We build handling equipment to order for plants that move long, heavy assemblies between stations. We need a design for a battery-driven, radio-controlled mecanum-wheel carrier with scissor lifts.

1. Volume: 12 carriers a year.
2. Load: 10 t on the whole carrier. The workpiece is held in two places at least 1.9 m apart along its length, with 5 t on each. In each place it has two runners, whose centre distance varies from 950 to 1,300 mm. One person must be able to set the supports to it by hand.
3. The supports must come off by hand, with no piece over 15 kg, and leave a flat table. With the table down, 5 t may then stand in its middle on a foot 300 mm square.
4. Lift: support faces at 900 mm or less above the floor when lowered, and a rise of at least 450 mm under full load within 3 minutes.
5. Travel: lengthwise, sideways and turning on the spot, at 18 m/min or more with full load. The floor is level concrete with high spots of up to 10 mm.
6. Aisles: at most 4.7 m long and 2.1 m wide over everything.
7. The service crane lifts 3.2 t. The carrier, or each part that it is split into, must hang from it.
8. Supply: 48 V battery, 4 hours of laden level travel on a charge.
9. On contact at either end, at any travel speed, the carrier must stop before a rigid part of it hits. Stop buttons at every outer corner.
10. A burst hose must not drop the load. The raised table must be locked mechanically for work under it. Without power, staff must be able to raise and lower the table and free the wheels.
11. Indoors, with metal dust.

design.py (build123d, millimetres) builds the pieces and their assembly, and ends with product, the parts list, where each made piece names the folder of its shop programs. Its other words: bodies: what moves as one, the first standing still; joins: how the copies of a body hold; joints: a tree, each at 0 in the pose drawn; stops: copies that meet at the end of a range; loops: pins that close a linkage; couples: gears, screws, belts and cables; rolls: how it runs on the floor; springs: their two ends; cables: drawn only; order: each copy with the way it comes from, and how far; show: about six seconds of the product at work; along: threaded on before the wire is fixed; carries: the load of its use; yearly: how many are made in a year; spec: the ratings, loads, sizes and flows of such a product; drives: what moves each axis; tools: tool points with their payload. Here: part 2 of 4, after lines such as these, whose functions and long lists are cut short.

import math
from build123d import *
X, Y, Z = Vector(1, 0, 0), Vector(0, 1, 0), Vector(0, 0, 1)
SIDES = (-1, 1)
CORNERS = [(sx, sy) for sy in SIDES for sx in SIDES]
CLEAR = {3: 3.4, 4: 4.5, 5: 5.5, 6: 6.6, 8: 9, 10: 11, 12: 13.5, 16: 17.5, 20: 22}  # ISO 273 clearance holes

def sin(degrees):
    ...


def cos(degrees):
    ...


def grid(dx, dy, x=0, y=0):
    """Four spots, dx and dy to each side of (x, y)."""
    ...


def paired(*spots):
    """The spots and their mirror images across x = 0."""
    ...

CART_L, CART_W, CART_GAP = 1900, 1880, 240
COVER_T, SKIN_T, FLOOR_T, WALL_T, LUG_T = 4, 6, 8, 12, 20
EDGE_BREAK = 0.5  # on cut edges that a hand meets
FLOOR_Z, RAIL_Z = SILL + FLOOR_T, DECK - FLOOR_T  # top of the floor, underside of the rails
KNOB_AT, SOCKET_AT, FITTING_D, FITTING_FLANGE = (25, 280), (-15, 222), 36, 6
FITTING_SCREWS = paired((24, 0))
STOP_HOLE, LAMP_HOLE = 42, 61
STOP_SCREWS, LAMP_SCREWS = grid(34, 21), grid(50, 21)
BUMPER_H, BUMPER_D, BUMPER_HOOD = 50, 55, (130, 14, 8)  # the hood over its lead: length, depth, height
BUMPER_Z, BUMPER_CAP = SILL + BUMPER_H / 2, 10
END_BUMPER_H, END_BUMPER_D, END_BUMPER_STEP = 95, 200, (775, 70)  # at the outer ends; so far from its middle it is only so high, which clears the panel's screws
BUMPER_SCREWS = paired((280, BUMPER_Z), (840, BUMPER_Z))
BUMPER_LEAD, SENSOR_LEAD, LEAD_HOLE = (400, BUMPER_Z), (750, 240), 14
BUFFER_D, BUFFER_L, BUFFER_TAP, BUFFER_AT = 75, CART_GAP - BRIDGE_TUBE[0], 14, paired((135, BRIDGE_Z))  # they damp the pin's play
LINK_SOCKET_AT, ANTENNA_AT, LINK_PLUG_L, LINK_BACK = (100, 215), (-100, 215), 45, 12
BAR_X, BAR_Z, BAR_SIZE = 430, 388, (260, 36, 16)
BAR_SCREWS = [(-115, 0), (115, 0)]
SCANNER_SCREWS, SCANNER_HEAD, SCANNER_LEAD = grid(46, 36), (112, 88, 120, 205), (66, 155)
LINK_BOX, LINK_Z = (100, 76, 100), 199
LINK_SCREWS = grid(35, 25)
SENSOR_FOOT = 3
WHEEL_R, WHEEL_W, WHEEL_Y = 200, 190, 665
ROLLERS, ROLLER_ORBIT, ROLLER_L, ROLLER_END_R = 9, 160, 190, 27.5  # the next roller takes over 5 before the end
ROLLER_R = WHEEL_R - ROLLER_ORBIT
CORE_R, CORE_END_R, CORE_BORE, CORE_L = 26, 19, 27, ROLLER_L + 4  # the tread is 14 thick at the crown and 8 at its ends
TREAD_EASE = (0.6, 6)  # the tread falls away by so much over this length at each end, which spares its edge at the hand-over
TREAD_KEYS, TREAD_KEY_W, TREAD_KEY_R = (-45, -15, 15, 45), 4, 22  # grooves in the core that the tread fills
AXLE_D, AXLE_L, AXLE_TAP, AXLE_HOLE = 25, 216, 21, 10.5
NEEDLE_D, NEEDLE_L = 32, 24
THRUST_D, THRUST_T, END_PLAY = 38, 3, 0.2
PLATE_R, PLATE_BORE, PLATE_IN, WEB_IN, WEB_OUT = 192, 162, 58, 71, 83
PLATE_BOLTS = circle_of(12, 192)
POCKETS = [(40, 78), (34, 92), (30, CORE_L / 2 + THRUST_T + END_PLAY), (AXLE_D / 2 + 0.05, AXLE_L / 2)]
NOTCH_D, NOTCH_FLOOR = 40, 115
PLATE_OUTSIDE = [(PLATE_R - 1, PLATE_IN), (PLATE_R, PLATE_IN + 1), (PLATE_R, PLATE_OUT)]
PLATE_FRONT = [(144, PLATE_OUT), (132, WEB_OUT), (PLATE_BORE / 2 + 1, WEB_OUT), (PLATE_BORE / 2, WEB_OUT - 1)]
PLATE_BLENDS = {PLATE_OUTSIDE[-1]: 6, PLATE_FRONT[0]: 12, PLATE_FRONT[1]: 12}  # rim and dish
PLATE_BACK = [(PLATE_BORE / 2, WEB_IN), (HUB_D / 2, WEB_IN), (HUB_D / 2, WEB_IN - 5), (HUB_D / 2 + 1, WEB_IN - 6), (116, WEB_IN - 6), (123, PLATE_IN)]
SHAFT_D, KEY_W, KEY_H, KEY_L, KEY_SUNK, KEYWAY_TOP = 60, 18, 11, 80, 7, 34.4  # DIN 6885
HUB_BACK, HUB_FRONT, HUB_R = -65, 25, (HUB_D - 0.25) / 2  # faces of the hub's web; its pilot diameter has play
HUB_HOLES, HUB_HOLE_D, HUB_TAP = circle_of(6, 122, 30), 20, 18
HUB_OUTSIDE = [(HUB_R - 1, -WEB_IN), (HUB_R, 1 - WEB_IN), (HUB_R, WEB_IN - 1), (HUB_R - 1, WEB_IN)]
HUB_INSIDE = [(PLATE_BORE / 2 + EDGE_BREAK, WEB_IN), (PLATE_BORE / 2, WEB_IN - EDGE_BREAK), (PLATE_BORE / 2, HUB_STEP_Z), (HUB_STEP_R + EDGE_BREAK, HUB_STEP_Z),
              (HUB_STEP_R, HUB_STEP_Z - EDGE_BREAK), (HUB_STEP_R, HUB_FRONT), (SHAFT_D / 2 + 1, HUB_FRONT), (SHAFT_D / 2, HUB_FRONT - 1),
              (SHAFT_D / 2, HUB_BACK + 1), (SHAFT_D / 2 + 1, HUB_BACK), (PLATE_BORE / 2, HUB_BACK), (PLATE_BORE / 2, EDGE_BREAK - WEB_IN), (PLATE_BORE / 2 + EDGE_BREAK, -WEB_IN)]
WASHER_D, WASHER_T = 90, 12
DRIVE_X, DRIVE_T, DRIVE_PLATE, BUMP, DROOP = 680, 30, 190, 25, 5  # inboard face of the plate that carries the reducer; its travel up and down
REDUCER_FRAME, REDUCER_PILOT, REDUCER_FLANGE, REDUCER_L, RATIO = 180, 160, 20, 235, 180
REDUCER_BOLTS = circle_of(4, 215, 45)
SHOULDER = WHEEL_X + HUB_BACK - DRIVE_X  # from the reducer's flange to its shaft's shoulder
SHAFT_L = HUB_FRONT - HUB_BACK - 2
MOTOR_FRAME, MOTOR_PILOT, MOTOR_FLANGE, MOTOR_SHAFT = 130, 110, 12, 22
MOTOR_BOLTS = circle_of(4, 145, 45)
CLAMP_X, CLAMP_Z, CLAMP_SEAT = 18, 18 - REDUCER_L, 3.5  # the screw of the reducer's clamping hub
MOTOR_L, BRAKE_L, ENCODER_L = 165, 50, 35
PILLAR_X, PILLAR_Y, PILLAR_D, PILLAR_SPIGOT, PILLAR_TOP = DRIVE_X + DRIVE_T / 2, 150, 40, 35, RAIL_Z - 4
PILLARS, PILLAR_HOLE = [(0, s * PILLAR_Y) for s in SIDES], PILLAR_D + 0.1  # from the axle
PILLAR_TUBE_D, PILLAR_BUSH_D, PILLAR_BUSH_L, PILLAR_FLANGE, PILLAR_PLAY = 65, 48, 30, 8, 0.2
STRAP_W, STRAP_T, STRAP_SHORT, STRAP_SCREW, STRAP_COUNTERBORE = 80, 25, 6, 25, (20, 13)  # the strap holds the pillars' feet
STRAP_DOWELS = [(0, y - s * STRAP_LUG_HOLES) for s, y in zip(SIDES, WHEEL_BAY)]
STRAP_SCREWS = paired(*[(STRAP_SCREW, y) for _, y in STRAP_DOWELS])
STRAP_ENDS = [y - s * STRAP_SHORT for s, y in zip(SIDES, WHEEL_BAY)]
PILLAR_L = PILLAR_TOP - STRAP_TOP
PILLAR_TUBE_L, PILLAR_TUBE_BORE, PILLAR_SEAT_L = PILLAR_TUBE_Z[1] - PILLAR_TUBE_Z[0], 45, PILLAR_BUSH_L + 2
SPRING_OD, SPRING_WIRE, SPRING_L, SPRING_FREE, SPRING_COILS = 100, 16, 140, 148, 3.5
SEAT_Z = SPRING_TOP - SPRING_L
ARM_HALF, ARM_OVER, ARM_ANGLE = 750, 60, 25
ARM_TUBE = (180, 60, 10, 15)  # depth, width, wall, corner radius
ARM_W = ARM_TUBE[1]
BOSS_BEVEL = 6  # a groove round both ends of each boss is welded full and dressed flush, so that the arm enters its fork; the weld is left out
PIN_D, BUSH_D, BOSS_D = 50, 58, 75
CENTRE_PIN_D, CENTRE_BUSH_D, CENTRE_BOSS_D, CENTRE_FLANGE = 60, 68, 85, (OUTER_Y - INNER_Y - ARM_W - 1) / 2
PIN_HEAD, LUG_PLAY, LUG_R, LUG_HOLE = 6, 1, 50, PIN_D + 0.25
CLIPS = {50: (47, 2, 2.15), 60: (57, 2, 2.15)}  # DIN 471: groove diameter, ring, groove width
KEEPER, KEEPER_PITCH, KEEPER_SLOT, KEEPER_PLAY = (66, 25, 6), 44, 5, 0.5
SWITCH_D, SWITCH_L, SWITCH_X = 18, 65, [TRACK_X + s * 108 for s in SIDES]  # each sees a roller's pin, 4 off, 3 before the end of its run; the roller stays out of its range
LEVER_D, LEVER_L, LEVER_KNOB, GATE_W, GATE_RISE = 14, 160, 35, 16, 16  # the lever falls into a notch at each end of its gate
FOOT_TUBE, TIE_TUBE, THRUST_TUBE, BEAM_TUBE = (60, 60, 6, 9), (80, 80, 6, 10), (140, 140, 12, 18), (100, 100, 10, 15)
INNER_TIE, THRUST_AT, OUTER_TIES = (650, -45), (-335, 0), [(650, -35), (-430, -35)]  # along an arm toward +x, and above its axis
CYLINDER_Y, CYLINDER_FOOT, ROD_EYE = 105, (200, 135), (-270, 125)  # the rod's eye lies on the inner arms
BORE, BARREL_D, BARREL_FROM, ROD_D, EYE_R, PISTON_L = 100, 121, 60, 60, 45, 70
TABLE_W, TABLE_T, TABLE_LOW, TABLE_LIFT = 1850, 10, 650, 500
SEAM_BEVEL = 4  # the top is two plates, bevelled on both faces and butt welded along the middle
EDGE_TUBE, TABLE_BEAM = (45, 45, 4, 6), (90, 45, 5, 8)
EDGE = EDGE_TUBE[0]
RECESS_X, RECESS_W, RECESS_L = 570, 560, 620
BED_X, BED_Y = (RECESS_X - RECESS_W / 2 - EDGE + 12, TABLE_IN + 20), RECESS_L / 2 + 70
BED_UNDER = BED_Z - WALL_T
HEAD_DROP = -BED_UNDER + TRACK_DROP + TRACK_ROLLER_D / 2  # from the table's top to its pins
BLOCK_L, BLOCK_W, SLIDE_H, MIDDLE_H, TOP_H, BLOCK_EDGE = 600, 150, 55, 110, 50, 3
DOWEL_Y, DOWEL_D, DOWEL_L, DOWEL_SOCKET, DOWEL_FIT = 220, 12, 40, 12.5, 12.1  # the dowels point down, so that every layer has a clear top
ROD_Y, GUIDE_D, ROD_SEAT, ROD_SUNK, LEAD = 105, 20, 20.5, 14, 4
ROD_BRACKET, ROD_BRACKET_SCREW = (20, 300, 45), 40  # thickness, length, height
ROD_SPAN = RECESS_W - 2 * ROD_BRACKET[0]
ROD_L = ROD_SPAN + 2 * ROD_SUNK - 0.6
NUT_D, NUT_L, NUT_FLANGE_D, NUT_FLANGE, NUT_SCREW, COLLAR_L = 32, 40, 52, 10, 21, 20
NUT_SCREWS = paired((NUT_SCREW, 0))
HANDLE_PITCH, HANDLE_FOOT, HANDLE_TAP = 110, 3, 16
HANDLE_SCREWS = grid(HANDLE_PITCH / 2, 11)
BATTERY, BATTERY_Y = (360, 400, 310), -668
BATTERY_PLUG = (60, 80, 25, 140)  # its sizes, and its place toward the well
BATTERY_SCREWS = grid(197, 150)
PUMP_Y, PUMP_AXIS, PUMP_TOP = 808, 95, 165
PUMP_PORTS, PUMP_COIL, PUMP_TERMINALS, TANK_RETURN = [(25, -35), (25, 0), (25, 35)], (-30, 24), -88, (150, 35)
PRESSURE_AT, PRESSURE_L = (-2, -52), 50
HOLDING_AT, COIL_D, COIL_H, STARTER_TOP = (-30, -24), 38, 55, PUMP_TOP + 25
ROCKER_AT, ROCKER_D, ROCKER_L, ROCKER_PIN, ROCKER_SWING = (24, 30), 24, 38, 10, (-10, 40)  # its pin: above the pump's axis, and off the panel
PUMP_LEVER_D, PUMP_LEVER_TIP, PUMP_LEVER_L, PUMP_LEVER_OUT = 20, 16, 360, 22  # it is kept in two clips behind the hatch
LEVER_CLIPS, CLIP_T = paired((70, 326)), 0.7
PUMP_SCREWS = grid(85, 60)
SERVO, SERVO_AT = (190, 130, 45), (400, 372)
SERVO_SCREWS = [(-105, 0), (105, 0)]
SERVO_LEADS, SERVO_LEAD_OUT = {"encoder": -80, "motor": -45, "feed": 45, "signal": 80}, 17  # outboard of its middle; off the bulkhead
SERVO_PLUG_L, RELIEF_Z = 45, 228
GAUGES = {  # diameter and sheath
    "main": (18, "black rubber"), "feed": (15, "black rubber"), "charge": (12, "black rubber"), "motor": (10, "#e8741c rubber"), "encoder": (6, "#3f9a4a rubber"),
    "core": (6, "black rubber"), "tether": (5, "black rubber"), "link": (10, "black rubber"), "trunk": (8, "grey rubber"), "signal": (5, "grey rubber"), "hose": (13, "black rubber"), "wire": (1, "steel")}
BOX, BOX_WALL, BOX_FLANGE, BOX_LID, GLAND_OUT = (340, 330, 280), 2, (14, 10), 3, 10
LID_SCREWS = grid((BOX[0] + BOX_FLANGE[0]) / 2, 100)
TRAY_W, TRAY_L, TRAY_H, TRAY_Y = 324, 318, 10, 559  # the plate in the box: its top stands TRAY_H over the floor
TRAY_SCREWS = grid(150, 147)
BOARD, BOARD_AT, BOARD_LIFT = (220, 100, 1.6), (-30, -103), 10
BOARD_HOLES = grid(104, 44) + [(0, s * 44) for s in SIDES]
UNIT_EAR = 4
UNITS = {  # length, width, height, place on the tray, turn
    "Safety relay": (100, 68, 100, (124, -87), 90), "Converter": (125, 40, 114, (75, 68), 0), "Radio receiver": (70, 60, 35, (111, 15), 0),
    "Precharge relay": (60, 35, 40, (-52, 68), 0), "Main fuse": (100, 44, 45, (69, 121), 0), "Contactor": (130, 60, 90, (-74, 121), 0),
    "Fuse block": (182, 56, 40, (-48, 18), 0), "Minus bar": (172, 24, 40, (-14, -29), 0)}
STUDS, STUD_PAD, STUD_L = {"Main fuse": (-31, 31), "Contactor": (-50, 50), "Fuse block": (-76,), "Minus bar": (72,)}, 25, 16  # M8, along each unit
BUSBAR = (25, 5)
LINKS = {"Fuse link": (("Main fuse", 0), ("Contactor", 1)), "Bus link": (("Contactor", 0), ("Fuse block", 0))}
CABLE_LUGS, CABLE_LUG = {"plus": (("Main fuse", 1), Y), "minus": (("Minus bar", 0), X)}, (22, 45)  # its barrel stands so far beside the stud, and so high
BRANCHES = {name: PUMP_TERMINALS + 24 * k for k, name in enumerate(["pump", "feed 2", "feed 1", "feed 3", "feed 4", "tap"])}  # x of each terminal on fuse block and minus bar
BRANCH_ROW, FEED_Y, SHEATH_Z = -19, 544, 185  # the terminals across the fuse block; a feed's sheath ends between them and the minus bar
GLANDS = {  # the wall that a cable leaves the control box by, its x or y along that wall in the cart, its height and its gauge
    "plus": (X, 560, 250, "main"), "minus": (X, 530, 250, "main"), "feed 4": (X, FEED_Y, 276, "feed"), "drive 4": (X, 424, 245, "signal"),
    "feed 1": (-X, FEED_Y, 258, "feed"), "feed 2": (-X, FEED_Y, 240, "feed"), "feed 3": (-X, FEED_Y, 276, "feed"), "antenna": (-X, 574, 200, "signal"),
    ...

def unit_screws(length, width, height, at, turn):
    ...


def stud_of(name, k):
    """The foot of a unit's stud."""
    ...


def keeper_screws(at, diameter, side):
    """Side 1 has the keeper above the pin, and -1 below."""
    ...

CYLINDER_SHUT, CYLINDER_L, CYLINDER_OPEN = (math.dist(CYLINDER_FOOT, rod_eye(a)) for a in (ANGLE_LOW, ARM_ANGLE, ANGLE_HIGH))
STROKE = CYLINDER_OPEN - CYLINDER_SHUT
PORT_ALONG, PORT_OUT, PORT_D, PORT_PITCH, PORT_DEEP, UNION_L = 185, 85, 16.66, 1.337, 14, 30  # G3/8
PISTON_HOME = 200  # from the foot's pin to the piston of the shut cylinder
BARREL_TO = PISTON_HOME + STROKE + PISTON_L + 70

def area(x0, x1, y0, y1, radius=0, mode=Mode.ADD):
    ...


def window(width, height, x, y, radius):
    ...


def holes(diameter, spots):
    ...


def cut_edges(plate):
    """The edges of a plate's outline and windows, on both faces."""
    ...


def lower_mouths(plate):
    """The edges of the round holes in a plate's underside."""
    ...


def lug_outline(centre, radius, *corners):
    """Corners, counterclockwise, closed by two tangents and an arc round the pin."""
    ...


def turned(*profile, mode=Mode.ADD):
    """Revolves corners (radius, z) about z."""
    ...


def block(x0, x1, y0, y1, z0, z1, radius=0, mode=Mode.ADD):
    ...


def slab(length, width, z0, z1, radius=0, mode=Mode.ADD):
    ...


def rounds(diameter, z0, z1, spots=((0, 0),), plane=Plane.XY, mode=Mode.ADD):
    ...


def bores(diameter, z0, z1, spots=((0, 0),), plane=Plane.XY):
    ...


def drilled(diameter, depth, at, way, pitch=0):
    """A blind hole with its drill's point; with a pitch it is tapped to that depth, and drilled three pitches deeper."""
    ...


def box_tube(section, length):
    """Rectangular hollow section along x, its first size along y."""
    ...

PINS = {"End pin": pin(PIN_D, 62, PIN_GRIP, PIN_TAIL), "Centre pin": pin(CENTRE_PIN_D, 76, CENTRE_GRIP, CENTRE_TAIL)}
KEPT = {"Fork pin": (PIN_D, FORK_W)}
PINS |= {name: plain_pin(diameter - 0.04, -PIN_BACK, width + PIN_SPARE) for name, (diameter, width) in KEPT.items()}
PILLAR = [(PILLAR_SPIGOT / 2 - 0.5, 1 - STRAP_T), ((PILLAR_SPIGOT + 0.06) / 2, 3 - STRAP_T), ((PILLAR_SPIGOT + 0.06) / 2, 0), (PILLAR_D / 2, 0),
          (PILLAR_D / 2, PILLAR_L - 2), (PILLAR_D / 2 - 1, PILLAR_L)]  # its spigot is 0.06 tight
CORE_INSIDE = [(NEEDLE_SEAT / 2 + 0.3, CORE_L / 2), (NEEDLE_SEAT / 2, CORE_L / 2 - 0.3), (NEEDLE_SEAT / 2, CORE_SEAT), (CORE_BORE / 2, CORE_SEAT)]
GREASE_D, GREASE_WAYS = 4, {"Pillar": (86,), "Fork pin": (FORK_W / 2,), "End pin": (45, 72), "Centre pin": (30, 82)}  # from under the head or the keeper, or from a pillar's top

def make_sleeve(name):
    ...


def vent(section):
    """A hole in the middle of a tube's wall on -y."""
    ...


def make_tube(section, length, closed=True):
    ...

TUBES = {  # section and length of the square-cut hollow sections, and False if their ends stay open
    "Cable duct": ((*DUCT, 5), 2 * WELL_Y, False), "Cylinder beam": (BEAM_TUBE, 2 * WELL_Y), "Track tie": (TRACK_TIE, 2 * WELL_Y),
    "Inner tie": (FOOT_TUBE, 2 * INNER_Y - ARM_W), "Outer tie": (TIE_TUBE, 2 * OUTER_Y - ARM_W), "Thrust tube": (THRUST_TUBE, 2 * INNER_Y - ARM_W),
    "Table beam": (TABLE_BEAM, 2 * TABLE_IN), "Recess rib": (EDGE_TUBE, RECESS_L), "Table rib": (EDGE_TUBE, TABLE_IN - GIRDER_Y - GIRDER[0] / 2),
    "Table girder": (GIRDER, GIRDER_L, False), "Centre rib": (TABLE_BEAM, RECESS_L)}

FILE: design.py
def make_busbar(name):  # along +x from its first hole
    pitch = (stud_of(*LINKS[name][0]) - stud_of(*LINKS[name][1])).length
    with BuildPart() as part:
        with BuildSketch():
            with Locations((pitch / 2, 0)):
                SlotCenterToCenter(pitch, BUSBAR[0])
            holes(CLEAR[8], [(0, 0), (pitch, 0)])
        extrude(amount=BUSBAR[1] / 2, both=True)
    return part.part


def make_fuse_link():
    return make_busbar("Fuse link")


def make_bus_link():
    return make_busbar("Bus link")


def make_control_board():
    with BuildPart() as part:
        with BuildSketch():
            Rectangle(*BOARD[:2])
            holes(3.2, BOARD_HOLES)
        extrude(amount=BOARD[2])
    return part.part


# ================================================================ suspension
def make_drive_plate():  # round the axle; a pillar tube lies against each wing, and the grooves on both sides are welded full
    wing = PILLAR_Y - PILLAR_TUBE_D / 2
    with BuildPart() as part:
        with BuildSketch():
            RectangleRounded(DRIVE_PLATE, DRIVE_PLATE, 6)
            area(-wing, wing, 12 - DRIVE_PLATE / 2, SEAT_Z - WALL_T - WHEEL_R)
            holes(REDUCER_PILOT, [(0, 0)])
            holes(12, REDUCER_BOLTS)
        extrude(amount=DRIVE_T / 2, both=True)
    return part.part


def make_pillar_tube():
    with BuildPart() as part:
        rounds(PILLAR_TUBE_D, 0, PILLAR_TUBE_L)
        bores(PILLAR_TUBE_BORE, 0, PILLAR_TUBE_L)
        for z in (0, PILLAR_TUBE_L - PILLAR_SEAT_L):
            bores(PILLAR_BUSH_D, z, z + PILLAR_SEAT_L)
        rims = part.edges().filter_by(GeomType.CIRCLE).group_by(Axis.Z)
        chamfer(rims[0] + rims[-1], 0.5)
    return part.part


def make_pillar_bush():
    return make_sleeve("Pillar bush")


def make_spring_seat():
    with BuildPart() as part:
        with BuildSketch():
            Circle(SPRING_OD / 2)
            holes(PILLAR_TUBE_D + 0.4, [(0, 0)])
        extrude(amount=WALL_T / 2, both=True)
    return part.part


def make_pillar():  # z = 0 is its shoulder; a nipple in its top fills the tube between the bushes with grease
    way, = GREASE_WAYS["Pillar"]
    with BuildPart() as part:
        turned((0, PILLAR[0][1]), *PILLAR, (0, PILLAR_L))
        drilled(10, 10, (0, 0, PILLAR_L), -Z, 1)
        drilled(9, way, (0, 0, PILLAR_L), -Z)
        bores(GREASE_D, 0, PILLAR_D, [(0, PILLAR_L - way)], Plane.YZ)
    return part.part


def make_pillar_strap():
    with BuildPart() as part:
        block(-STRAP_W / 2, STRAP_W / 2, *STRAP_ENDS, 0, STRAP_T)
        bores(PILLAR_SPIGOT, 0, STRAP_T, PILLARS)
        bores(DOWEL_FIT, 0, STRAP_T, STRAP_DOWELS)
        bores(CLEAR[12], 0, STRAP_T, STRAP_SCREWS)
        bores(STRAP_COUNTERBORE[0], 0, STRAP_COUNTERBORE[1], STRAP_SCREWS)
        chamfer(cut_edges(part) + lower_mouths(part), EDGE_BREAK)
    return part.part


def make_coil_spring():
    with BuildPart() as part:
        rounds(SPRING_OD, 0, SPRING_L)
        bores(SPRING_OD - 2 * SPRING_WIRE, 0, SPRING_L)
    return part.part


def make_pin(name):  # greased from a nipple in its end
    back = PINS[name][0][1]
    with BuildPart() as part:
        turned((0, back), *PINS[name], (0, PINS[name][-1][1]))
        drilled(10, 10, (0, 0, back), Z, 1)
        drilled(9, GREASE_WAYS[name][-1] - back, (0, 0, back), Z)
        bores(GREASE_D, 0, CENTRE_PIN_D, [(0, z) for z in GREASE_WAYS[name]], Plane.YZ)
        if name in KEPT:
            diameter = KEPT[name][0]
            block(diameter / 2 - KEEPER_SLOT, diameter, -diameter, diameter, -KEEPER[2] - KEEPER_PLAY / 2, KEEPER_PLAY / 2, mode=Mode.SUBTRACT)
    return part.part


def make_keeper_plate():
    with BuildPart() as part:
        with BuildSketch():
            RectangleRounded(*KEEPER[:2], 6)
            holes(CLEAR[8], paired((KEEPER_PITCH / 2, 0)))
        extrude(amount=KEEPER[2] / 2, both=True)
    return part.part


# ================================================================ mecanum wheel
def roller_plane(k, hand):
    """Roller k of a wheel: x points away from the axle, z along the roller, 45 degrees off the axle."""
    turn = k * 360 / ROLLERS
    out = Vector(cos(turn), sin(turn), 0)
    return Plane(out * ROLLER_ORBIT, x_dir=out, z_dir=Z + Z.cross(out) * hand)


def make_wheel_plate(hand):  # the mill breaks the edges of its pockets and notches
    with BuildPart() as part:
        with BuildSketch(Plane.XZ) as section:
            Polygon(*PLATE_OUTSIDE, *PLATE_FRONT, *PLATE_BACK, align=None)
            for corner, radius in PLATE_BLENDS.items():
                fillet(section.vertices().sort_by_distance(corner)[0], radius)
        revolve(axis=Axis.Z)
        bores(CLEAR[8], WEB_IN, WEB_OUT, PLATE_BOLTS)
        for k in range(ROLLERS):
            plane = roller_plane(k, hand)
            for half, floor in POCKETS:  # open toward the rim, so that a roller slides in
                with BuildSketch(plane.offset(floor)):
                    with Locations((40, 0)):
                        SlotCenterToCenter(80, 2 * half)
                extrude(amount=-floor, mode=Mode.SUBTRACT)
            bores(NOTCH_D, NOTCH_FLOOR, NOTCH_FLOOR + 60, plane=plane)
            bores(AXLE_HOLE, AXLE_L / 2, NOTCH_FLOOR, plane=plane)
    return part.part


def make_right_wheel_plate():
    return make_wheel_plate(1)


def make_left_wheel_plate():
    return make_wheel_plate(-1)


def make_hub():
    with BuildPart() as part:
        turned(*HUB_OUTSIDE, *HUB_INSIDE)
        block(0, KEYWAY_TOP, -KEY_W / 2, KEY_W / 2, HUB_BACK, HUB_FRONT, mode=Mode.SUBTRACT)
        bores(HUB_HOLE_D, HUB_BACK, HUB_FRONT, HUB_HOLES)
        for s in SIDES:
            for x, y in PLATE_BOLTS:
                drilled(8, HUB_TAP, (x, y, s * WEB_IN), Z * -s, 1.25)
    return part.part


def make_hub_washer():
    with BuildPart() as part:
        with BuildSketch():
            Circle(WASHER_D / 2)
            holes(CLEAR[20], [(0, 0)])
        extrude(amount=WASHER_T / 2, both=True)
    return part.part


def barrel(middle, end, mode=Mode.ADD):
    with BuildSketch(Plane.XZ, mode=Mode.PRIVATE) as section:
        with BuildLine():
            ThreePointArc((end, -ROLLER_L / 2), (middle, 0), (end, ROLLER_L / 2))
            Polyline((end, ROLLER_L / 2), (0, ROLLER_L / 2), (0, -ROLLER_L / 2), (end, -ROLLER_L / 2))
        make_face()
    revolve(section.sketch, Axis.Z, mode=mode)


def tread_keys(mode):
    for z in TREAD_KEYS:
        low, high = z - TREAD_KEY_W / 2, z + TREAD_KEY_W / 2
        turned((TREAD_KEY_R, low), (CORE_R + 1, low), (CORE_R + 1, high), (TREAD_KEY_R, high), mode=mode)


def make_roller_core():  # the lands at its ends centre it in the mould, and bear on the thrust washers
    with BuildPart() as part:
        barrel(CORE_R, CORE_END_R)
        rounds(2 * CORE_END_R, -CORE_L / 2, CORE_L / 2)
        tread_keys(Mode.SUBTRACT)
        turned((0, CORE_L / 2), *CORE_INSIDE, *[(r, -z) for r, z in reversed(CORE_INSIDE)], (0, -CORE_L / 2), mode=Mode.SUBTRACT)
    return part.part


def roller_outside():
    barrel(ROLLER_R, ROLLER_END_R)
    (ease, length), half = TREAD_EASE, ROLLER_L / 2
    end, start = ROLLER_END_R - ease, ROLLER_R - (ROLLER_R - ROLLER_END_R) * (1 - length / half) ** 2
    for s in SIDES:
        turned((end, s * half), (ROLLER_R, s * half), (2 * start - end, s * (half - 2 * length)), mode=Mode.SUBTRACT)


def make_roller_tread():
    """Polyurethane of 60 Shore D, cured on the core. The rated load squeezes it by 13 % at the crown and 16 % at most; from 55 off its middle the next roller shares the load."""
    with BuildPart() as part:
        roller_outside()
        barrel(CORE_R, CORE_END_R, Mode.SUBTRACT)
        tread_keys(Mode.ADD)
    return part.part


def make_roller_axle():
    r, half = AXLE_D / 2, AXLE_L / 2
    with BuildPart() as part:
        turned((0, -half), (r - 0.5, -half), (r, 0.5 - half), (r, half - 0.5), (r - 0.5, half), (0, half))
        for s in SIDES:
            drilled(10, AXLE_TAP, (0, 0, s * half), Z * -s, 1.5)
    return part.part


# ================================================================ scissor
ARM_HOLES = [(-ARM_HALF, BOSS_D + 0.3), (0, CENTRE_BOSS_D + 0.3), (ARM_HALF, BOSS_D + 0.3)]


def make_scissor_arm():
    with BuildPart() as part:
        box_tube(ARM_TUBE, 2 * (ARM_HALF + ARM_OVER))
        for x, diameter in ARM_HOLES:
            bores(diameter, -ARM_W / 2, ARM_W / 2, [(x, 0)])
        faces = part.faces().sort_by(Axis.Z)
        chamfer([mouth.edge() for face in (faces[0], faces[-1]) for mouth in face.inner_wires()], BOSS_BEVEL)
    return part.part


def make_end_boss():
    return make_sleeve("End boss")


def make_end_bush():
    return make_sleeve("End bush")


def make_centre_boss():
    return make_sleeve("Centre boss")


def make_centre_bush():
    return make_sleeve("Centre bush")


def make_track_roller():
    return make_sleeve("Track roller")


def make_roller_bush():
    return make_sleeve("Roller bush")


def make_end_pin():
    return make_pin("End pin")


def make_fork_pin():
    return make_pin("Fork pin")


def make_centre_pin():
    return make_pin("Centre pin")


def make_inner_tie():
    return make_tube(*TUBES["Inner tie"])


def make_outer_tie():
    return make_tube(*TUBES["Outer tie"])


def make_thrust_tube():
    return make_tube(*TUBES["Thrust tube"])


def make_rod_lug():  # it sits on two faces of the thrust tube
    half = THRUST_TUBE[0] / 2
    back, front = THRUST_AT[0] - half + 15, THRUST_AT[0] + half
    with BuildPart() as part:
        with BuildSketch():
            add(lug_outline(ROD_EYE, LUG_R, (back, half + 12), (back, half), (front, half), (front, 15 - half), (front + 20, 15 - half)))
            holes(LUG_HOLE, [ROD_EYE])
            holes(8, keeper_screws(ROD_EYE, PIN_D, 1))
        extrude(amount=LUG_T / 2, both=True)
    return part.part


# ================================================================ table and blocks
def make_table_plate():  # one half; its seam lies on x = 0
    with BuildPart() as part:
        with BuildSketch() as plan:
            area(0, TABLE_W / 2, -TABLE_W / 2, TABLE_W / 2)
            fillet(plan.vertices().group_by(Axis.X)[-1], 3)
            window(RECESS_W, RECESS_L, RECESS_X, 0, 3)
        extrude(amount=TABLE_T / 2, both=True)
        chamfer(part.edges().filter_by(Axis.Y).group_by(Axis.X)[0], SEAM_BEVEL)
        chamfer(cut_edges(part).filter_by_position(Axis.X, 2 * SEAM_BEVEL, TABLE_W), EDGE_BREAK)
    return part.part


def make_edge_tube():  # mitred; its long face is toward +y
    with BuildPart() as part:
        box_tube(EDGE_TUBE, TABLE_W)
        vent(EDGE_TUBE)
        for s in SIDES:
            split(bisect_by=Plane((s * (TABLE_W - EDGE) / 2, 0, 0), z_dir=(-s, 1, 0)))
    return part.part


def make_table_beam():
    return make_tube(*TUBES["Table beam"])


def make_recess_rib():
    return make_tube(*TUBES["Recess rib"])


def make_table_rib():
    return make_tube(*TUBES["Table rib"])


def make_table_girder():
    return make_tube(*TUBES["Table girder"])


def make_centre_rib():
    return make_tube(*TUBES["Centre rib"])


BED_TAPS = grid((ROD_SPAN + ROD_BRACKET[0]) / 2, ROD_BRACKET_SCREW, RECESS_X)


def make_bed_plate():
    with BuildPart() as part:
        with BuildSketch():
            area(*BED_X, -BED_Y, BED_Y, 10)
            holes(8, BED_TAPS)
        extrude(amount=WALL_T / 2, both=True)
        chamfer(cut_edges(part), EDGE_BREAK)
    return part.part


def make_table_lug():
    rise = HEAD_DROP + BED_UNDER
    with BuildPart() as part:
        with BuildSketch():
            add(lug_outline((0, 0), LUG_R, (100, rise), (-100, rise)))
            holes(LUG_HOLE, [(0, 0)])
            holes(8, keeper_screws((0, 0), PIN_D, 1))
        extrude(amount=LUG_T / 2, both=True)
    return part.part


def make_rod_bracket():  # the rods lie on its +x side
    thickness, length, height = ROD_BRACKET
    with BuildPart() as part:
        slab(thickness, length, 0, height)
        bores(ROD_SEAT, thickness / 2 - ROD_SUNK, thickness / 2, paired((ROD_Y, SLIDE_H / 2)), Plane.YZ)
        bores(CLEAR[8], 0, height, [(0, s * ROD_BRACKET_SCREW) for s in SIDES])
        bores(14, height - 9, height, [(0, s * ROD_BRACKET_SCREW) for s in SIDES])
    return part.part


def make_guide_rod():
    with BuildPart() as part:
        rounds(GUIDE_D, -ROD_L / 2, ROD_L / 2)
    return part.part


def nylon_bar(height):
    with BuildSketch(Plane.XZ, mode=Mode.PRIVATE) as section:
        area(-BLOCK_W / 2, BLOCK_W / 2, 0, height, BLOCK_EDGE)
    extrude(section.sketch, BLOCK_L / 2, both=True)


def dowel_holes(z, way, diameter):
    for s in SIDES:
        drilled(diameter, DOWEL_L / 2 + (diameter == DOWEL_SOCKET), (0, s * DOWEL_Y, z), way)


def handle_holes(height):
    for s in SIDES:
        for x, z in HANDLE_SCREWS:
            drilled(5, HANDLE_TAP, (x, s * BLOCK_L / 2, height / 2 + z), Y * -s, 0.8)


def make_slide():
    with BuildPart() as part:
        nylon_bar(SLIDE_H)
        bores(GUIDE_D + 2, -BLOCK_W / 2, BLOCK_W / 2, paired((ROD_Y, SLIDE_H / 2)), Plane.YZ)
        bores(NUT_D, BLOCK_W / 2 - NUT_L, BLOCK_W / 2, paired((ROD_Y, SLIDE_H / 2)), Plane.YZ)
        for a, b in CORNERS:
            drilled(5, HANDLE_TAP, (BLOCK_W / 2, a * ROD_Y + b * NUT_SCREW, SLIDE_H / 2), -X, 0.8)
        dowel_holes(SLIDE_H, -Z, DOWEL_SOCKET)
    return part.part


def make_middle_block():
    with BuildPart() as part:
        nylon_bar(MIDDLE_H)
        dowel_holes(0, Z, DOWEL_D)
        dowel_holes(MIDDLE_H, -Z, DOWEL_SOCKET)
        handle_holes(MIDDLE_H)
    return part.part


def make_top_block():
    with BuildPart() as part:
        nylon_bar(TOP_H)
        dowel_holes(0, Z, DOWEL_D)
        handle_holes(TOP_H)
    return part.part


# ================================================================ bought parts, modelled to their catalogue sizes
SCREWS = {  # name: standard, thread, length; those of wheels, drives, springs and coupling are set with medium thread locker
    "Plate screw": ("ISO4762", 8, 25), "Axle screw": ("ISO4762", 10, 25), "Hub screw": ("ISO4762", 20, 45), "Reducer screw": ("ISO4762", 12, 35),
    "Motor screw": ("ISO4762", 8, 25), "Strap screw": ("ISO4762", 12, 30), "Panel screw": ("ISO7380", 8, 16), "Cover screw": ("ISO7380", 6, 10),
    "Fitting screw": ("ISO7380", 4, 12), "Rating screw": ("ISO7380", 4, 6), "Bumper screw": ("ISO4762", 6, 16), "Bridge bolt": ("ISO4017", 12, 30),
    "Sensor screw": ("ISO4762", 5, 8), "Bar screw": ("ISO4762", 5, 16), "Floor screw": ("ISO4762", 8, 12), "Mounting screw": ("ISO4762", 6, 10),
    "Unit screw": ("ISO4762", 4, 8), "Board screw": ("ISO7045", 3, 6), "Bracket screw": ("ISO4762", 8, 45), "Nut screw": ("ISO4762", 5, 20),
    "Handle screw": ("ISO7380", 5, 16), "Clamp screw": ("ISO4762", 6, 16), "Shelf screw": ("ISO7380", 8, 20), "Buffer bolt": ("ISO4017", 12, 20),
    "Draw bolt": ("ISO4017", 12, 35), "Keeper screw": ("ISO4762", 8, 16), "Tray screw": ("ISO4762", 6, 16), "Lid screw": ("ISO4762", 5, 12)}
HEADS = {"ISO4762": {4: (7, 4), 5: (8.5, 5), 6: (10, 6), 8: (13, 8), 10: (16, 10), 12: (18, 12), 20: (30, 20)}, "ISO4017": {12: (18, 7.5)},
         "ISO7380": {4: (7.6, 2.2), 5: (9.5, 2.75), 6: (10.5, 3.3), 8: (14, 4.4)}, "ISO7045": {3: (5.6, 2.4)}}
HEX_KEYS = {3: 2, 4: 2.5, 5: 3, 6: 4, 8: 5, 10: 8, 12: 10, 20: 17}


def hexagon(across_flats, z0, z1, mode=Mode.ADD):
    with BuildSketch(Plane.XY.offset(z0), mode=Mode.PRIVATE) as plan:
        RegularPolygon(across_flats / 2, 6, major_radius=False)
    extrude(plan.sketch, z1 - z0, mode=mode)


def make_screw(name):
    standard, thread, length = SCREWS[name]
    head, height = HEADS[standard][thread]
    with BuildPart() as part:
        rounds(thread, -length, 0)
        if standard == "ISO4017":
            hexagon(head, 0, height)
        else:
            rim, crown = (0.9, 0.45) if standard == "ISO4762" else (0.35, 0.3)
            turned((0, 0), (head / 2, 0), (head / 2, rim * height), (crown * head, height), (0, height))
            hexagon(HEX_KEYS[thread], 0.45 * height, height, Mode.SUBTRACT)
    return part.part


def make_circlip(shaft):  # DIN 471
    groove, thickness, _ = CLIPS[shaft]
    with BuildPart() as part:
        with BuildSketch():
            Circle(shaft / 2 + 4)
            Circle(groove / 2, mode=Mode.SUBTRACT)
            area(0, shaft, -2, 2, mode=Mode.SUBTRACT)
        extrude(amount=thickness)
    return part.part


def make_needle_bearing():  # z = 0 is the end that meets the core's shoulder
    with BuildPart() as part:
        rounds(NEEDLE_D, 0, NEEDLE_L)
        bores(AXLE_D + 0.04, 0, NEEDLE_L)
    return part.part


def make_thrust_washer():
    with BuildPart() as part:
        rounds(THRUST_D, 0, THRUST_T)
        bores(AXLE_D + 0.2, 0, THRUST_T)
    return part.part


def make_bridge_washer():
    with BuildPart() as part:
        rounds(24, 0, 2.5)
        bores(13, 0, 2.5)
    return part.part


def make_coupling_buffer():  # z = 0 is the face with the stud
    with BuildPart() as part:
        turned((0, -SKIN_T - WALL_T), (6, -SKIN_T - WALL_T), (6, 0), (BUFFER_D / 2, 0), (BUFFER_D / 2, BUFFER_L), (0, BUFFER_L))
        bores(12, BUFFER_L - BUFFER_TAP, BUFFER_L)
    return part.part


def key_outline(z0, z1, mode=Mode.ADD):
    """The wheel key's shape along the reducer's shaft, between two radii."""
    with BuildSketch(Plane.YZ.offset(z0), mode=Mode.PRIVATE) as plan:
        with Locations((0, SHOULDER + SHAFT_L / 2)):
            SlotOverall(KEY_L, KEY_W, rotation=90)
    extrude(plan.sketch, z1 - z0, mode=mode)

def make_wheel_key():
    with BuildPart() as part:
        key_outline(SHAFT_D / 2 - KEY_SUNK, SHAFT_D / 2 - KEY_SUNK + KEY_H)
    return part.part


def make_reducer_housing():  # z = 0 is its mounting face; the output points to +z
    with BuildPart() as part:
        slab(REDUCER_FRAME, REDUCER_FRAME, -REDUCER_FLANGE, 0, 12)
        turned((0, -190), (80, -190), (85, -185), (85, 0), (REDUCER_PILOT / 2 - 0.02, 0), (REDUCER_PILOT / 2 - 0.02, 21), (70, 30), (70, SHOULDER - 10), (0, SHOULDER - 10))
        slab(MOTOR_FRAME, MOTOR_FRAME, -REDUCER_L, -190, 10)
        turned((0, -REDUCER_L), (MOTOR_PILOT / 2, -REDUCER_L), (MOTOR_PILOT / 2, 6 - REDUCER_L), (25.03, 6 - REDUCER_L), (25.03, -170), (66, -170), (66, -20),
               (40.03, -20), (40.03, SHOULDER), (0, SHOULDER), mode=Mode.SUBTRACT)
        bores(CLEAR[12], -REDUCER_FLANGE, 0, REDUCER_BOLTS)
        bores(8, -REDUCER_L, 18 - REDUCER_L, MOTOR_BOLTS)
        bores(12, 0, MOTOR_FRAME, [(CLAMP_X, CLAMP_Z)], Plane.XZ)
    return part.part


def make_reducer_output():  # planet carrier and shaft
    end = SHOULDER + SHAFT_L
    with BuildPart() as part:
        turned((0, -80), (12.5, -80), (12.5, -100), (64, -100), (64, -20.1), (40, -20.1), (40, SHOULDER), (SHAFT_D / 2, SHOULDER),
               (SHAFT_D / 2, end - 1), (SHAFT_D / 2 - 1, end), (0, end))
        key_outline(SHAFT_D / 2 - KEY_SUNK, SHAFT_D, Mode.SUBTRACT)
        bores(20, end - 42, end)
    return part.part


def make_reducer_input():  # clamping hub, first stages and sun shaft
    with BuildPart() as part:
        turned((MOTOR_SHAFT / 2, 8 - REDUCER_L), (25, 8 - REDUCER_L), (25, -169.9), (45, -169.9), (45, -101), (12, -101), (12, -81), (0, -81),
               (0, 58 - REDUCER_L), (MOTOR_SHAFT / 2, 58 - REDUCER_L))
        block(0, 30, -1, 1, -REDUCER_L, 45 - REDUCER_L, mode=Mode.SUBTRACT)
        for diameter, start, end in ((6, -30, 0), (CLEAR[6], 0, CLAMP_SEAT), (10.5, CLAMP_SEAT, 30)):
            bores(diameter, start, end, [(CLAMP_X, CLAMP_Z)], Plane.XZ)
    return part.part


def make_motor_stator():  # z = 0 is its flange; the shaft points to +z; its sockets are on +x
    with BuildPart() as part:
        slab(MOTOR_FRAME, MOTOR_FRAME, -MOTOR_L, 0, 10)
        for x, y in grid(MOTOR_FRAME / 2, MOTOR_FRAME / 2):  # reliefs for the screws
            block(x - 24, x + 24, y - 24, y + 24, -MOTOR_L, -MOTOR_FLANGE, 10, Mode.SUBTRACT)
        rounds(MOTOR_PILOT - 0.04, 0, 5)
        rounds(28, MOTOR_FRAME / 2, MOTOR_FRAME / 2 + 22, [(0, 30 - MOTOR_L)], Plane.YZ)
        bores(CLEAR[8], -MOTOR_FLANGE, 0, MOTOR_BOLTS)
        bores(25.06, -MOTOR_L, 5)
        bores(71, 20 - MOTOR_L, -25)
    return part.part


def make_motor_rotor():
    tail = -MOTOR_L - BRAKE_L - 15
    with BuildPart() as part:
        turned((0, tail), (12.5, tail), (12.5, 20.1 - MOTOR_L), (35, 20.1 - MOTOR_L), (35, -25.1), (12.5, -25.1), (12.5, 5), (MOTOR_SHAFT / 2, 5), (MOTOR_SHAFT / 2, 56), (0, 56))
    return part.part


def make_motor_brake():  # the lever on +x frees it by hand
    middle = -MOTOR_L - BRAKE_L / 2
    with BuildPart() as part:
        rounds(120, -MOTOR_L - BRAKE_L, -MOTOR_L)
        rounds(8, 0, 115, [(0, middle)], Plane.YZ)
        with Locations((120, 0, middle)):
            Sphere(10)
        bores(26, -MOTOR_L - BRAKE_L, -MOTOR_L)
    return part.part


def make_motor_encoder():
    top = -MOTOR_L - BRAKE_L
    with BuildPart() as part:
        turned((0, top - ENCODER_L), (40, top - ENCODER_L), (45, top - ENCODER_L + 5), (45, top), (13, top), (13, top - 17), (0, top - 17))
        rounds(18, 40, 62, [(0, top - 16)], Plane.YZ)
    return part.part


def cylinder_eye(z):
    rounds(2 * EYE_R, -ARM_W / 2, ARM_W / 2, [(0, z)], Plane.XZ)


def make_cylinder_barrel():  # along +z from the pin of its foot; the port with its burst valve is on +x; the breather is left out
    with BuildPart() as part:
        turned((0, BARREL_FROM), (BARREL_D / 2 - 8, BARREL_FROM), (BARREL_D / 2, BARREL_FROM + 8), (BARREL_D / 2, BARREL_TO - 45), (BARREL_D / 2 + 4, BARREL_TO - 45),
               (BARREL_D / 2 + 4, BARREL_TO), (0, BARREL_TO))
        slab(70, ARM_W, 0, BARREL_FROM)
        cylinder_eye(0)
        rounds(30, 0, PORT_OUT, [(0, PORT_ALONG)], Plane.YZ)
        bores(PIN_D + 0.04, -ARM_W, ARM_W, plane=Plane.XZ)
        bores(BORE, PISTON_HOME, PISTON_HOME + STROKE + PISTON_L)
        bores(BORE - 20, BARREL_FROM + 30, PISTON_HOME)
        bores(10, 0, PORT_OUT, [(0, PORT_ALONG)], Plane.YZ)
        bores(PORT_D, PORT_OUT - PORT_DEEP, PORT_OUT, [(0, PORT_ALONG)], Plane.YZ)
        bores(ROD_D + 0.06, PISTON_HOME, BARREL_TO)
    return part.part


def make_cylinder_rod():  # along -z from the pin of its eye
    with BuildPart() as part:
        rounds(ROD_D, PISTON_HOME - CYLINDER_SHUT, -35)
        rounds(BORE - 0.06, PISTON_HOME - CYLINDER_SHUT, PISTON_HOME - CYLINDER_SHUT + PISTON_L)
        rounds(2 * EYE_R, -ARM_W / 2 - 0.5, ARM_W / 2 + 0.5, plane=Plane.XZ)
        bores(PIN_D + 0.04, -ARM_W, ARM_W, plane=Plane.XZ)
    return part.part


def make_hose_union():  # with the ferrule that is crimped on the hose
    with BuildPart() as part:
        rounds(PORT_D, 2 - PORT_DEEP, 0)
        hexagon(22, 0, 9)
        rounds(18, 9, UNION_L)
        bores(6, -PORT_DEEP, UNION_L)
    return part.part


def make_grease_nipple():  # DIN 71412, M10 x 1
    with BuildPart() as part:
        turned((0, -5.5), (5, -5.5), (5, 3), (2, 5), (3.2, 7.5), (2, 10), (0, 10))
        hexagon(11, 0, 3)
    return part.part


def make_eye_bolt():  # M20, with the sizes of DIN 580; at the outer ends its ring stays 129 behind the bumper's face
    with BuildPart() as part:
        turned((0, -30), (10, -30), (10, 0), (20, 0), (20, 8), (14, 14), (0, 14))
        with Locations(Pos(0, 0, 35) * Rot(0, 90, 0)):
            Torus(28, 8)
    return part.part


def make_stop_body():  # z = 0 is the back of the panel
    with BuildPart() as part:
        slab(82, 56, -8, 0, 5)
        slab(44, 40, -48, -8, 3)
        rounds(STOP_HOLE - 1, 0, SKIN_T + 4)
        bores(4, -8, 0, STOP_SCREWS)
    return part.part


def make_stop_mushroom():
    with BuildPart() as part:
        turned((0, SKIN_T + 4), (13, SKIN_T + 4), (13, 22), (20, 24), (20, 34), (15, 38), (0, 39))
    return part.part


def make_lamp():
    with BuildPart() as part:
        slab(114, 66, -8, 0, 8)
        turned((0, -30), (26, -30), (30, -8), (30, SKIN_T + 3), (24, SKIN_T + 8), (12, SKIN_T + 11), (0, SKIN_T + 12))
        bores(4, -8, 0, LAMP_SCREWS)
    return part.part


def make_bumper():  # hollow rubber on a rail with tapped holes; z points away from the cart
    r = BUMPER_H / 2
    with BuildPart() as part:
        for wall, back, length, mode in ((0, 0, CART_W, Mode.ADD), (5, 14, CART_W - 12, Mode.SUBTRACT)):
            with BuildSketch(Plane.YZ):
                area(wall - r, r - wall, back, BUMPER_D - r)
                with Locations((0, BUMPER_D - r)):
                    Circle(r - wall)
                area(-r, r, -r, back, mode=Mode.SUBTRACT)
            extrude(amount=length / 2, both=True, mode=mode)
        for s in SIDES:  # the seams of its end caps
            with BuildSketch(Plane.YZ.offset(s * (CART_W / 2 - BUMPER_CAP))):
                area(-BUMPER_H, BUMPER_H, 0, BUMPER_D + 1)
                area(1 - r, r - 1, 0, BUMPER_D - r, mode=Mode.SUBTRACT)
                holes(BUMPER_H - 2, [(0, BUMPER_D - r)])
            extrude(amount=0.5, both=True, mode=Mode.SUBTRACT)
        length, depth, height = BUMPER_HOOD
        with BuildSketch():
            area(BUMPER_LEAD[0] - length / 2, BUMPER_LEAD[0] + length / 2, r - height, r + height, height - 1)
        extrude(amount=depth)
        bores(6, 0, 14, [(x, 0) for x, _ in BUMPER_SCREWS])
    return part.part


def make_end_bumper():  # foam on a rail with tapped holes; z points away from the cart
    low, (step_x, step_h) = -BUMPER_H / 2, END_BUMPER_STEP
    with BuildPart() as part:
        with BuildSketch(Plane.YZ):
            area(low, low + END_BUMPER_H, 0, END_BUMPER_D, 12)
        extrude(amount=CART_W / 2, both=True)
        for s in SIDES:
            block(s * step_x, s * CART_W, low + step_h, END_BUMPER_D, -1, END_BUMPER_D + 1, mode=Mode.SUBTRACT)
        bores(6, 0, 14, [(x, 0) for x, _ in BUMPER_SCREWS])
    return part.part


def make_sensor_bar():
    with BuildPart() as part:
        slab(*BAR_SIZE[:2], 0, BAR_SIZE[2], 4)
        bores(CLEAR[5], 0, BAR_SIZE[2], BAR_SCREWS)
        bores(10, 11, BAR_SIZE[2], BAR_SCREWS)
    return part.part


def make_link_sensor():
    length, width, height = LINK_BOX
    with BuildPart() as part:
        slab(length, width, 0, SENSOR_FOOT, 5)
        slab(length - 44, width, SENSOR_FOOT, height, 5)
        slab(length, width - 40, SENSOR_FOOT, height, 5)
        bores(CLEAR[5], 0, SENSOR_FOOT, LINK_SCREWS)
        bores(24, height - 3, height)
        rounds(8, length / 2, length / 2 + 3, [(8, height - 20)], Plane.YZ)  # its pilot lamp
    return part.part


def make_scanner():
    length, width, low, high = SCANNER_HEAD
    with BuildPart() as part:
        slab(106, 86, 0, SENSOR_FOOT, 6)
        turned((0, 0), (38, 0), (38, 50), (30, 58), (38, low), (0, low))
        slab(length, width, low, high, 8)
        fillet(part.edges().group_by(Axis.Z)[-1], 4)
        slab(length - 24, width - 24, high, high + 1.5, 3)
        rounds(7, -width / 2 - 1.5, width / 2 + 1.5, [(-16, low + 26), (-16, low + 52)], Plane.XZ)  # the screws of its head
        rounds(14, -SCANNER_LEAD[0], 0, [(0, SCANNER_LEAD[1])], Plane.YZ)
        bores(CLEAR[5], 0, SENSOR_FOOT, SCANNER_SCREWS)
    return part.part


def panel_fitting(knob_d, knob_h, body_l):
    """A flanged fitting that goes into a panel, whose front is z = 0."""
    rounds(FITTING_D, -SKIN_T - body_l, 0)
    rounds(58, 0, FITTING_FLANGE)
    turned((0, 0), (knob_d / 2, 0), (knob_d / 2, knob_h - 3), (knob_d / 2 - 3, knob_h), (0, knob_h))
    bores(CLEAR[4], 0, FITTING_FLANGE, FITTING_SCREWS)


def make_isolator():
    with BuildPart() as part:
        panel_fitting(38, 16, 50)
        slab(12, 52, 16, 36, 4)
    return part.part


def make_lowering_valve():
    with BuildPart() as part:
        panel_fitting(34, 34, 50)
    return part.part


def make_service_socket():  # with its dust cap, which hangs on a tether
    with BuildPart() as part:
        panel_fitting(36, 26, 50)
        rounds(39, 18, 30)
        chamfer(part.edges().sort_by(Axis.Z)[-1], 2)
    return part.part


def make_hand_pump():  # the socket rocks in the fork of its head
    (y, z), half = ROCKER_AT, ROCKER_D / 2
    with BuildPart() as part:
        panel_fitting(30, 16, 50)
        block(-half - 5, half + 5, -15, y + half, 0, z + half, 3)
        with BuildSketch(Plane.YZ):
            with Locations(ROCKER_AT):
                Circle(half + 0.2)
                for angle in ROCKER_SWING:
                    Rectangle(ROCKER_D, ROCKER_L, rotation=-angle, align=(Align.CENTER, Align.MIN))
        extrude(amount=half + 0.2, both=True, mode=Mode.SUBTRACT)
        rounds(ROCKER_PIN, -half - 6, half + 6, [ROCKER_AT], Plane.YZ)
    return part.part


def make_pump_socket():  # along +z from its pin
    with BuildPart() as part:
        rounds(ROCKER_D, -ROCKER_D / 2, ROCKER_D / 2, plane=Plane.YZ)
        slab(ROCKER_D, ROCKER_D, 0, ROCKER_L)
        bores(ROCKER_PIN + 0.06, -ROCKER_D, ROCKER_D, plane=Plane.YZ)
        bores(PUMP_LEVER_TIP + 0.2, ROCKER_L - 30, ROCKER_L)
    return part.part


def make_pump_lever():  # pushed together
    half = PUMP_LEVER_L / 2
    with BuildPart() as part:
        rounds(PUMP_LEVER_TIP, -half, 30 - half)
        rounds(PUMP_LEVER_D, 30 - half, half)
        rounds(PUMP_LEVER_D + 6, half - 95, half)
        chamfer([part.edges().sort_by(Axis.Z)[k] for k in (0, -1)], 1)
    return part.part


def make_lever_clip():  # the lever lies along x, and spreads its jaws by 0.4
    jaw, centre, foot = PUMP_LEVER_D / 2 - 0.2, [(0, PUMP_LEVER_OUT)], 6
    with BuildPart() as part:
        with BuildSketch(Plane.YZ):
            area(-foot, foot, 0, PUMP_LEVER_OUT)
            with Locations(*centre):
                Circle(jaw + CLIP_T)
            with Locations((0, PUMP_LEVER_OUT + jaw)):  # the lips lead the lever in
                Trapezoid(22 + 2 * CLIP_T, 10, 60, rotation=180)
                Trapezoid(22, 10, 60, rotation=180, mode=Mode.SUBTRACT)
            holes(2 * jaw, centre)
            area(CLIP_T - foot, foot - CLIP_T, CLIP_T, PUMP_LEVER_OUT, mode=Mode.SUBTRACT)
        extrude(amount=7, both=True)
        bores(CLEAR[4], 0, CLIP_T)
    return part.part


def make_link_socket():  # with the plug of the link cable in it
    with BuildPart() as part:
        panel_fitting(30, LINK_PLUG_L, LINK_BACK)
    return part.part


def make_antenna():
    with BuildPart() as part:
        panel_fitting(36, 50, LINK_BACK)
    return part.part


def make_prop_lever():  # z = 0 is the shoulder over its thread
    with BuildPart() as part:
        rounds(12, -18, 0)
        rounds(LEVER_D, 0, LEVER_L - LEVER_KNOB / 2)
        with Locations((0, 0, LEVER_L - LEVER_KNOB / 2)):
            Sphere(LEVER_KNOB / 2)
    return part.part


def make_pressure_sensor():
    with BuildPart() as part:
        rounds(12, -12, 0)
        hexagon(19, 0, 8)
        rounds(18, 8, PRESSURE_L)
    return part.part


def make_limit_switch():  # M18 x 1, set by its lock nut; z = 0 is its sensing face
    with BuildPart() as part:
        rounds(SWITCH_D, -SWITCH_L, 0)
        hexagon(24, -LUG_T - 4, -LUG_T)
    return part.part


def make_control_box():  # each wall that cables leave by has an entry plate with a split seal for each; in cart B the scanner's is plugged
    length, width, height = BOX
    with BuildPart() as part:
        slab(length, width, 0, height, 4)
        slab(length + 2 * BOX_FLANGE[0], width, height - BOX_FLANGE[1], height, 4)
        slab(length - 2 * BOX_WALL, width - 2 * BOX_WALL, BOX_WALL, height, 2, Mode.SUBTRACT)
        rounds(16, 0, TRAY_H - COVER_T, TRAY_SCREWS)
        bores(CLEAR[6], 0, TRAY_H, TRAY_SCREWS)
        bores(5, height - BOX_FLANGE[1], height, LID_SCREWS)
        for wall, plane, out, shift in ((X, Plane.YZ, length / 2, TRAY_Y), (-X, Plane.YZ, -length / 2, TRAY_Y), (Y, Plane.XZ, -width / 2, 0)):
            seals = [(along - shift, z - FLOOR_Z, GAUGES[gauge][0]) for way, along, z, gauge in GLANDS.values() if way == wall]
            across, up, _ = zip(*seals)
            with BuildSketch(plane.offset(out)):
                area(min(across) - 14, max(across) + 14, min(up) - 14, max(up) + 11, 4)
            extrude(amount=math.copysign(GLAND_OUT, out))
            for u, v, diameter in seals:
                bores(diameter, out - GLAND_OUT, out + GLAND_OUT, [(u, v)], plane)
    return part.part


def make_box_lid():
    with BuildPart() as part:
        slab(BOX[0] + 2 * BOX_FLANGE[0], BOX[1], 0, BOX_LID, 4)
        bores(CLEAR[5], 0, BOX_LID, LID_SCREWS)
    return part.part


def unit_base(length, width, height, thread=4):
    """A unit's body on a foot with two ears."""
    slab(length + 28, min(width, 24), 0, UNIT_EAR, 3)
    slab(length, width, 0, height, 3)
    bores(CLEAR[thread], 0, UNIT_EAR, unit_screws(length, width, height, (0, 0), 0))


def make_unit(length, width, height, thread=4, rows=(0,)):
    """A boxed unit, its strips of terminals on top."""
    with BuildPart() as part:
        unit_base(length, width, height - 10, thread)
        for y in rows:
            block(8 - length / 2, length / 2 - 8, y - 8, y + 8, height - 10, height)
    return part.part


def studded_base(name):
    unit_base(*UNITS[name][:2], STUD_PAD)
    rounds(8, STUD_PAD, STUD_PAD + STUD_L, [(x, 0) for x in STUDS[name]])


def make_main_fuse():  # the cover between its studs carries the two taps
    _, width, height = UNITS["Main fuse"][:3]
    with BuildPart() as part:
        studded_base("Main fuse")
        slab(30, width, STUD_PAD, height, 3)
    return part.part


def make_contactor():  # the leads of its coil and mirror contact end on top
    _, width, height = UNITS["Contactor"][:3]
    with BuildPart() as part:
        studded_base("Contactor")
        slab(70, width, STUD_PAD, height - 10, 8)
        slab(44, 16, height - 10, height)
    return part.part


def make_branch_bar(name):
    """The fuse block or the minus bar, with a screw terminal for each branch."""
    _, _, height, (middle, _), _ = UNITS[name]
    fused = name == "Fuse block"
    with BuildPart() as part:
        studded_base(name)
        for way, x in BRANCHES.items():
            block(x - middle - 8, x - middle + 8, BRANCH_ROW * fused - 8, BRANCH_ROW * fused + 8, STUD_PAD, height)
            if fused and way != "tap":
                block(x - middle - 6, x - middle + 6, BRANCH_ROW + 8, BRANCH_ROW + 44, STUD_PAD, STUD_PAD + 8)
    return part.part


def make_cable_lug():  # its barrel stands on +x
    beside, height = CABLE_LUG
    with BuildPart() as part:
        block(-11, beside + 8.5, -8.5, 8.5, 0, BUSBAR[1], 8)
        rounds(16.5, 0, height, [(beside, 0)])
        bores(8.4, 0, BUSBAR[1])
    return part.part


def make_terminal_nut():
    with BuildPart() as part:
        hexagon(13, 0, 6.8)
        bores(8, 0, 6.8)
    return part.part


def make_servo_drive():
    length, width, height = SERVO
    with BuildPart() as part:
        slab(length + 40, width, 0, UNIT_EAR, 4)
        slab(length, width, 0, height - 12, 3)
        for k in range(-5, 6):
            block(-length / 2, length / 2, k * 11 - 1.5, k * 11 + 1.5, height - 12, height)
        for x, half in zip(SERVO_LEADS.values(), (9, 12, 12, 9)):  # keyed plugs
            block(x - half, x + half, -width / 2 - SERVO_PLUG_L, -width / 2, SERVO_LEAD_OUT - 11, SERVO_LEAD_OUT + 11)
        bores(CLEAR[6], 0, UNIT_EAR, SERVO_SCREWS)
    return part.part


def make_strain_relief():
    with BuildPart() as part:
        slab(SERVO[0] + 40, 16, 0, UNIT_EAR, 4)
        slab(SERVO[0] - 6, 16, 0, 30, 3)
        bores(CLEAR[6], 0, UNIT_EAR, SERVO_SCREWS)
        for gauge, x in SERVO_LEADS.items():
            bores(GAUGES[gauge][0], -8, 8, [(x, SERVO_LEAD_OUT)], Plane.XZ)
    return part.part


def make_battery():
    length, width, height = BATTERY
    with BuildPart() as part:
        slab(length, width, 0, height - 25, 8)
        slab(length + 6, width + 6, height - 25, height, 10)
        for x, y in BATTERY_SCREWS:
            block(x - 22, x + 22, y - 30, y + 30, 0, UNIT_EAR, 4)
        bores(CLEAR[8], 0, UNIT_EAR, BATTERY_SCREWS)
        plug_w, plug_l, plug_h, plug_y = BATTERY_PLUG
        block(-plug_w / 2, plug_w / 2, plug_y - plug_l / 2, plug_y + plug_l / 2, height, height + plug_h, 4)
        for x in (-120, 120):  # handles
            block(x - 8, x + 8, -75, 75, height, height + 45)
            block(x - 8, x + 8, -61, 61, height, height + 31, mode=Mode.SUBTRACT)
    return part.part


def make_power_unit():  # motor with its start contactor, manifold with gear pump and valves, and tank
    axis, top = [(0, PUMP_AXIS)], PUMP_TOP
    with BuildPart() as part:
        slab(200, 140, 0, UNIT_EAR, 6)
        slab(110, 130, 0, top, 4)
        rounds(COIL_D, top, top + COIL_H, [PUMP_COIL])
        rounds(24, top, top + 25, PUMP_PORTS)
        rounds(104, -265, -55, axis, Plane.YZ)
        block(PUMP_TERMINALS - 25, PUMP_TERMINALS + 25, -22, 22, PUMP_AXIS + 40, STARTER_TOP, 4)
        rounds(100, 55, 110, axis, Plane.YZ)
        rounds(150, 110, 380, axis, Plane.YZ)
        rounds(36, PUMP_AXIS, top + 25, [TANK_RETURN, (300, 0)])
        bores(146, 112, 378, axis, Plane.YZ)
        bores(12, top - 15, top, [PRESSURE_AT])
        bores(20, top - 30, top, [HOLDING_AT])
        bores(CLEAR[8], 0, UNIT_EAR, PUMP_SCREWS)
    return part.part


def make_holding_valve():  # it lies between the flow valve and the three ports; the coil goes on after the cartridge is tightened
    with BuildPart() as part:
        rounds(20, -25, 0)
        hexagon(24, 0, 8)
        rounds(COIL_D, 8, COIL_H)
    return part.part


def make_standoff():
    with BuildPart() as part:
        rounds(4.2, 0, BOARD_LIFT)
        bores(3, 0, BOARD_LIFT)
    return part.part


def make_lead_screw():  # Tr20 x 4, with a hexagon for a spanner
    with BuildPart() as part:
        rounds(GUIDE_D, -ROD_L / 2, ROD_L / 2)
        hexagon(24, ROD_SPAN / 2 - COLLAR_L, ROD_SPAN / 2 - 0.3)
    return part.part


def make_flanged_nut():  # and the guide bush; z = 0 is the face that meets the slide
    with BuildPart() as part:
        rounds(NUT_D - 0.1, 1 - NUT_L, 0)
        rounds(NUT_FLANGE_D, 0, NUT_FLANGE)
        bores(GUIDE_D + 0.1, -NUT_L, NUT_FLANGE)
        bores(CLEAR[5], 0, NUT_FLANGE, NUT_SCREWS)
    return part.part


def make_grommet(width, height, plate, wall):
    with BuildPart() as part:
        for grow, half, mode in ((wall, plate / 2 + wall, Mode.ADD), (wall + 1, plate / 2, Mode.SUBTRACT), (0, plate / 2, Mode.ADD), (-wall, plate, Mode.SUBTRACT)):
            with BuildSketch():
                if height > width:
                    SlotOverall(height + 2 * grow, width + 2 * grow, rotation=90)
                else:
                    Circle(width / 2 + grow)
            extrude(amount=half, both=True, mode=mode)
    return part.part


def make_dowel():
    r, knurl = DOWEL_D / 2, DOWEL_D / 2 + 0.04
    with BuildPart() as part:
        turned((0, 0), (r - 1.2, 0), (knurl, 1.2), (knurl, DOWEL_L / 2), (r, DOWEL_L / 2), (r, DOWEL_L - 1.2), (r - 1.2, DOWEL_L), (0, DOWEL_L))
    return part.part


def make_handle():
    half = HANDLE_PITCH / 2
    with BuildPart() as part:
        with BuildLine(Plane.XZ) as bow:
            FilletPolyline((13 - half, 1), (13 - half, 28), (half - 13, 28), (half - 13, 1), radius=12)
        with BuildSketch(Plane.XY.offset(1)):
            with Locations((13 - half, 0)):
                Circle(5.5)
        sweep(path=bow.line)
        with BuildSketch(Plane.XY.offset(28)):  # the swell of the grip
            with BuildLine():
                ThreePointArc((-28, 5), (0, 8), (28, 5))
                Polyline((28, 5), (28, 0), (-28, 0), (-28, 5))
            make_face()
        revolve(axis=Axis((0, 0, 28), X))
        for s in SIDES:
            block(s * (half - 8), s * (half + 8), -19, 19, 0, HANDLE_FOOT, 7)
            block(s * (half - 22), s * half, -8, 8, 0, HANDLE_FOOT, 7)
        bores(CLEAR[5], 0, HANDLE_FOOT, HANDLE_SCREWS)
    return part.part


def tapered(*rows, mode=Mode.ADD):
    """Lofts rounded rectangles (z, width, length, radius)."""
    sections = []
    for z, width, length, radius in rows:
        with BuildSketch(Plane.XY.offset(z), mode=Mode.PRIVATE) as section:
            RectangleRounded(width, length, radius)
        sections.append(section.sketch.face())
    loft(sections, ruled=True, mode=mode)
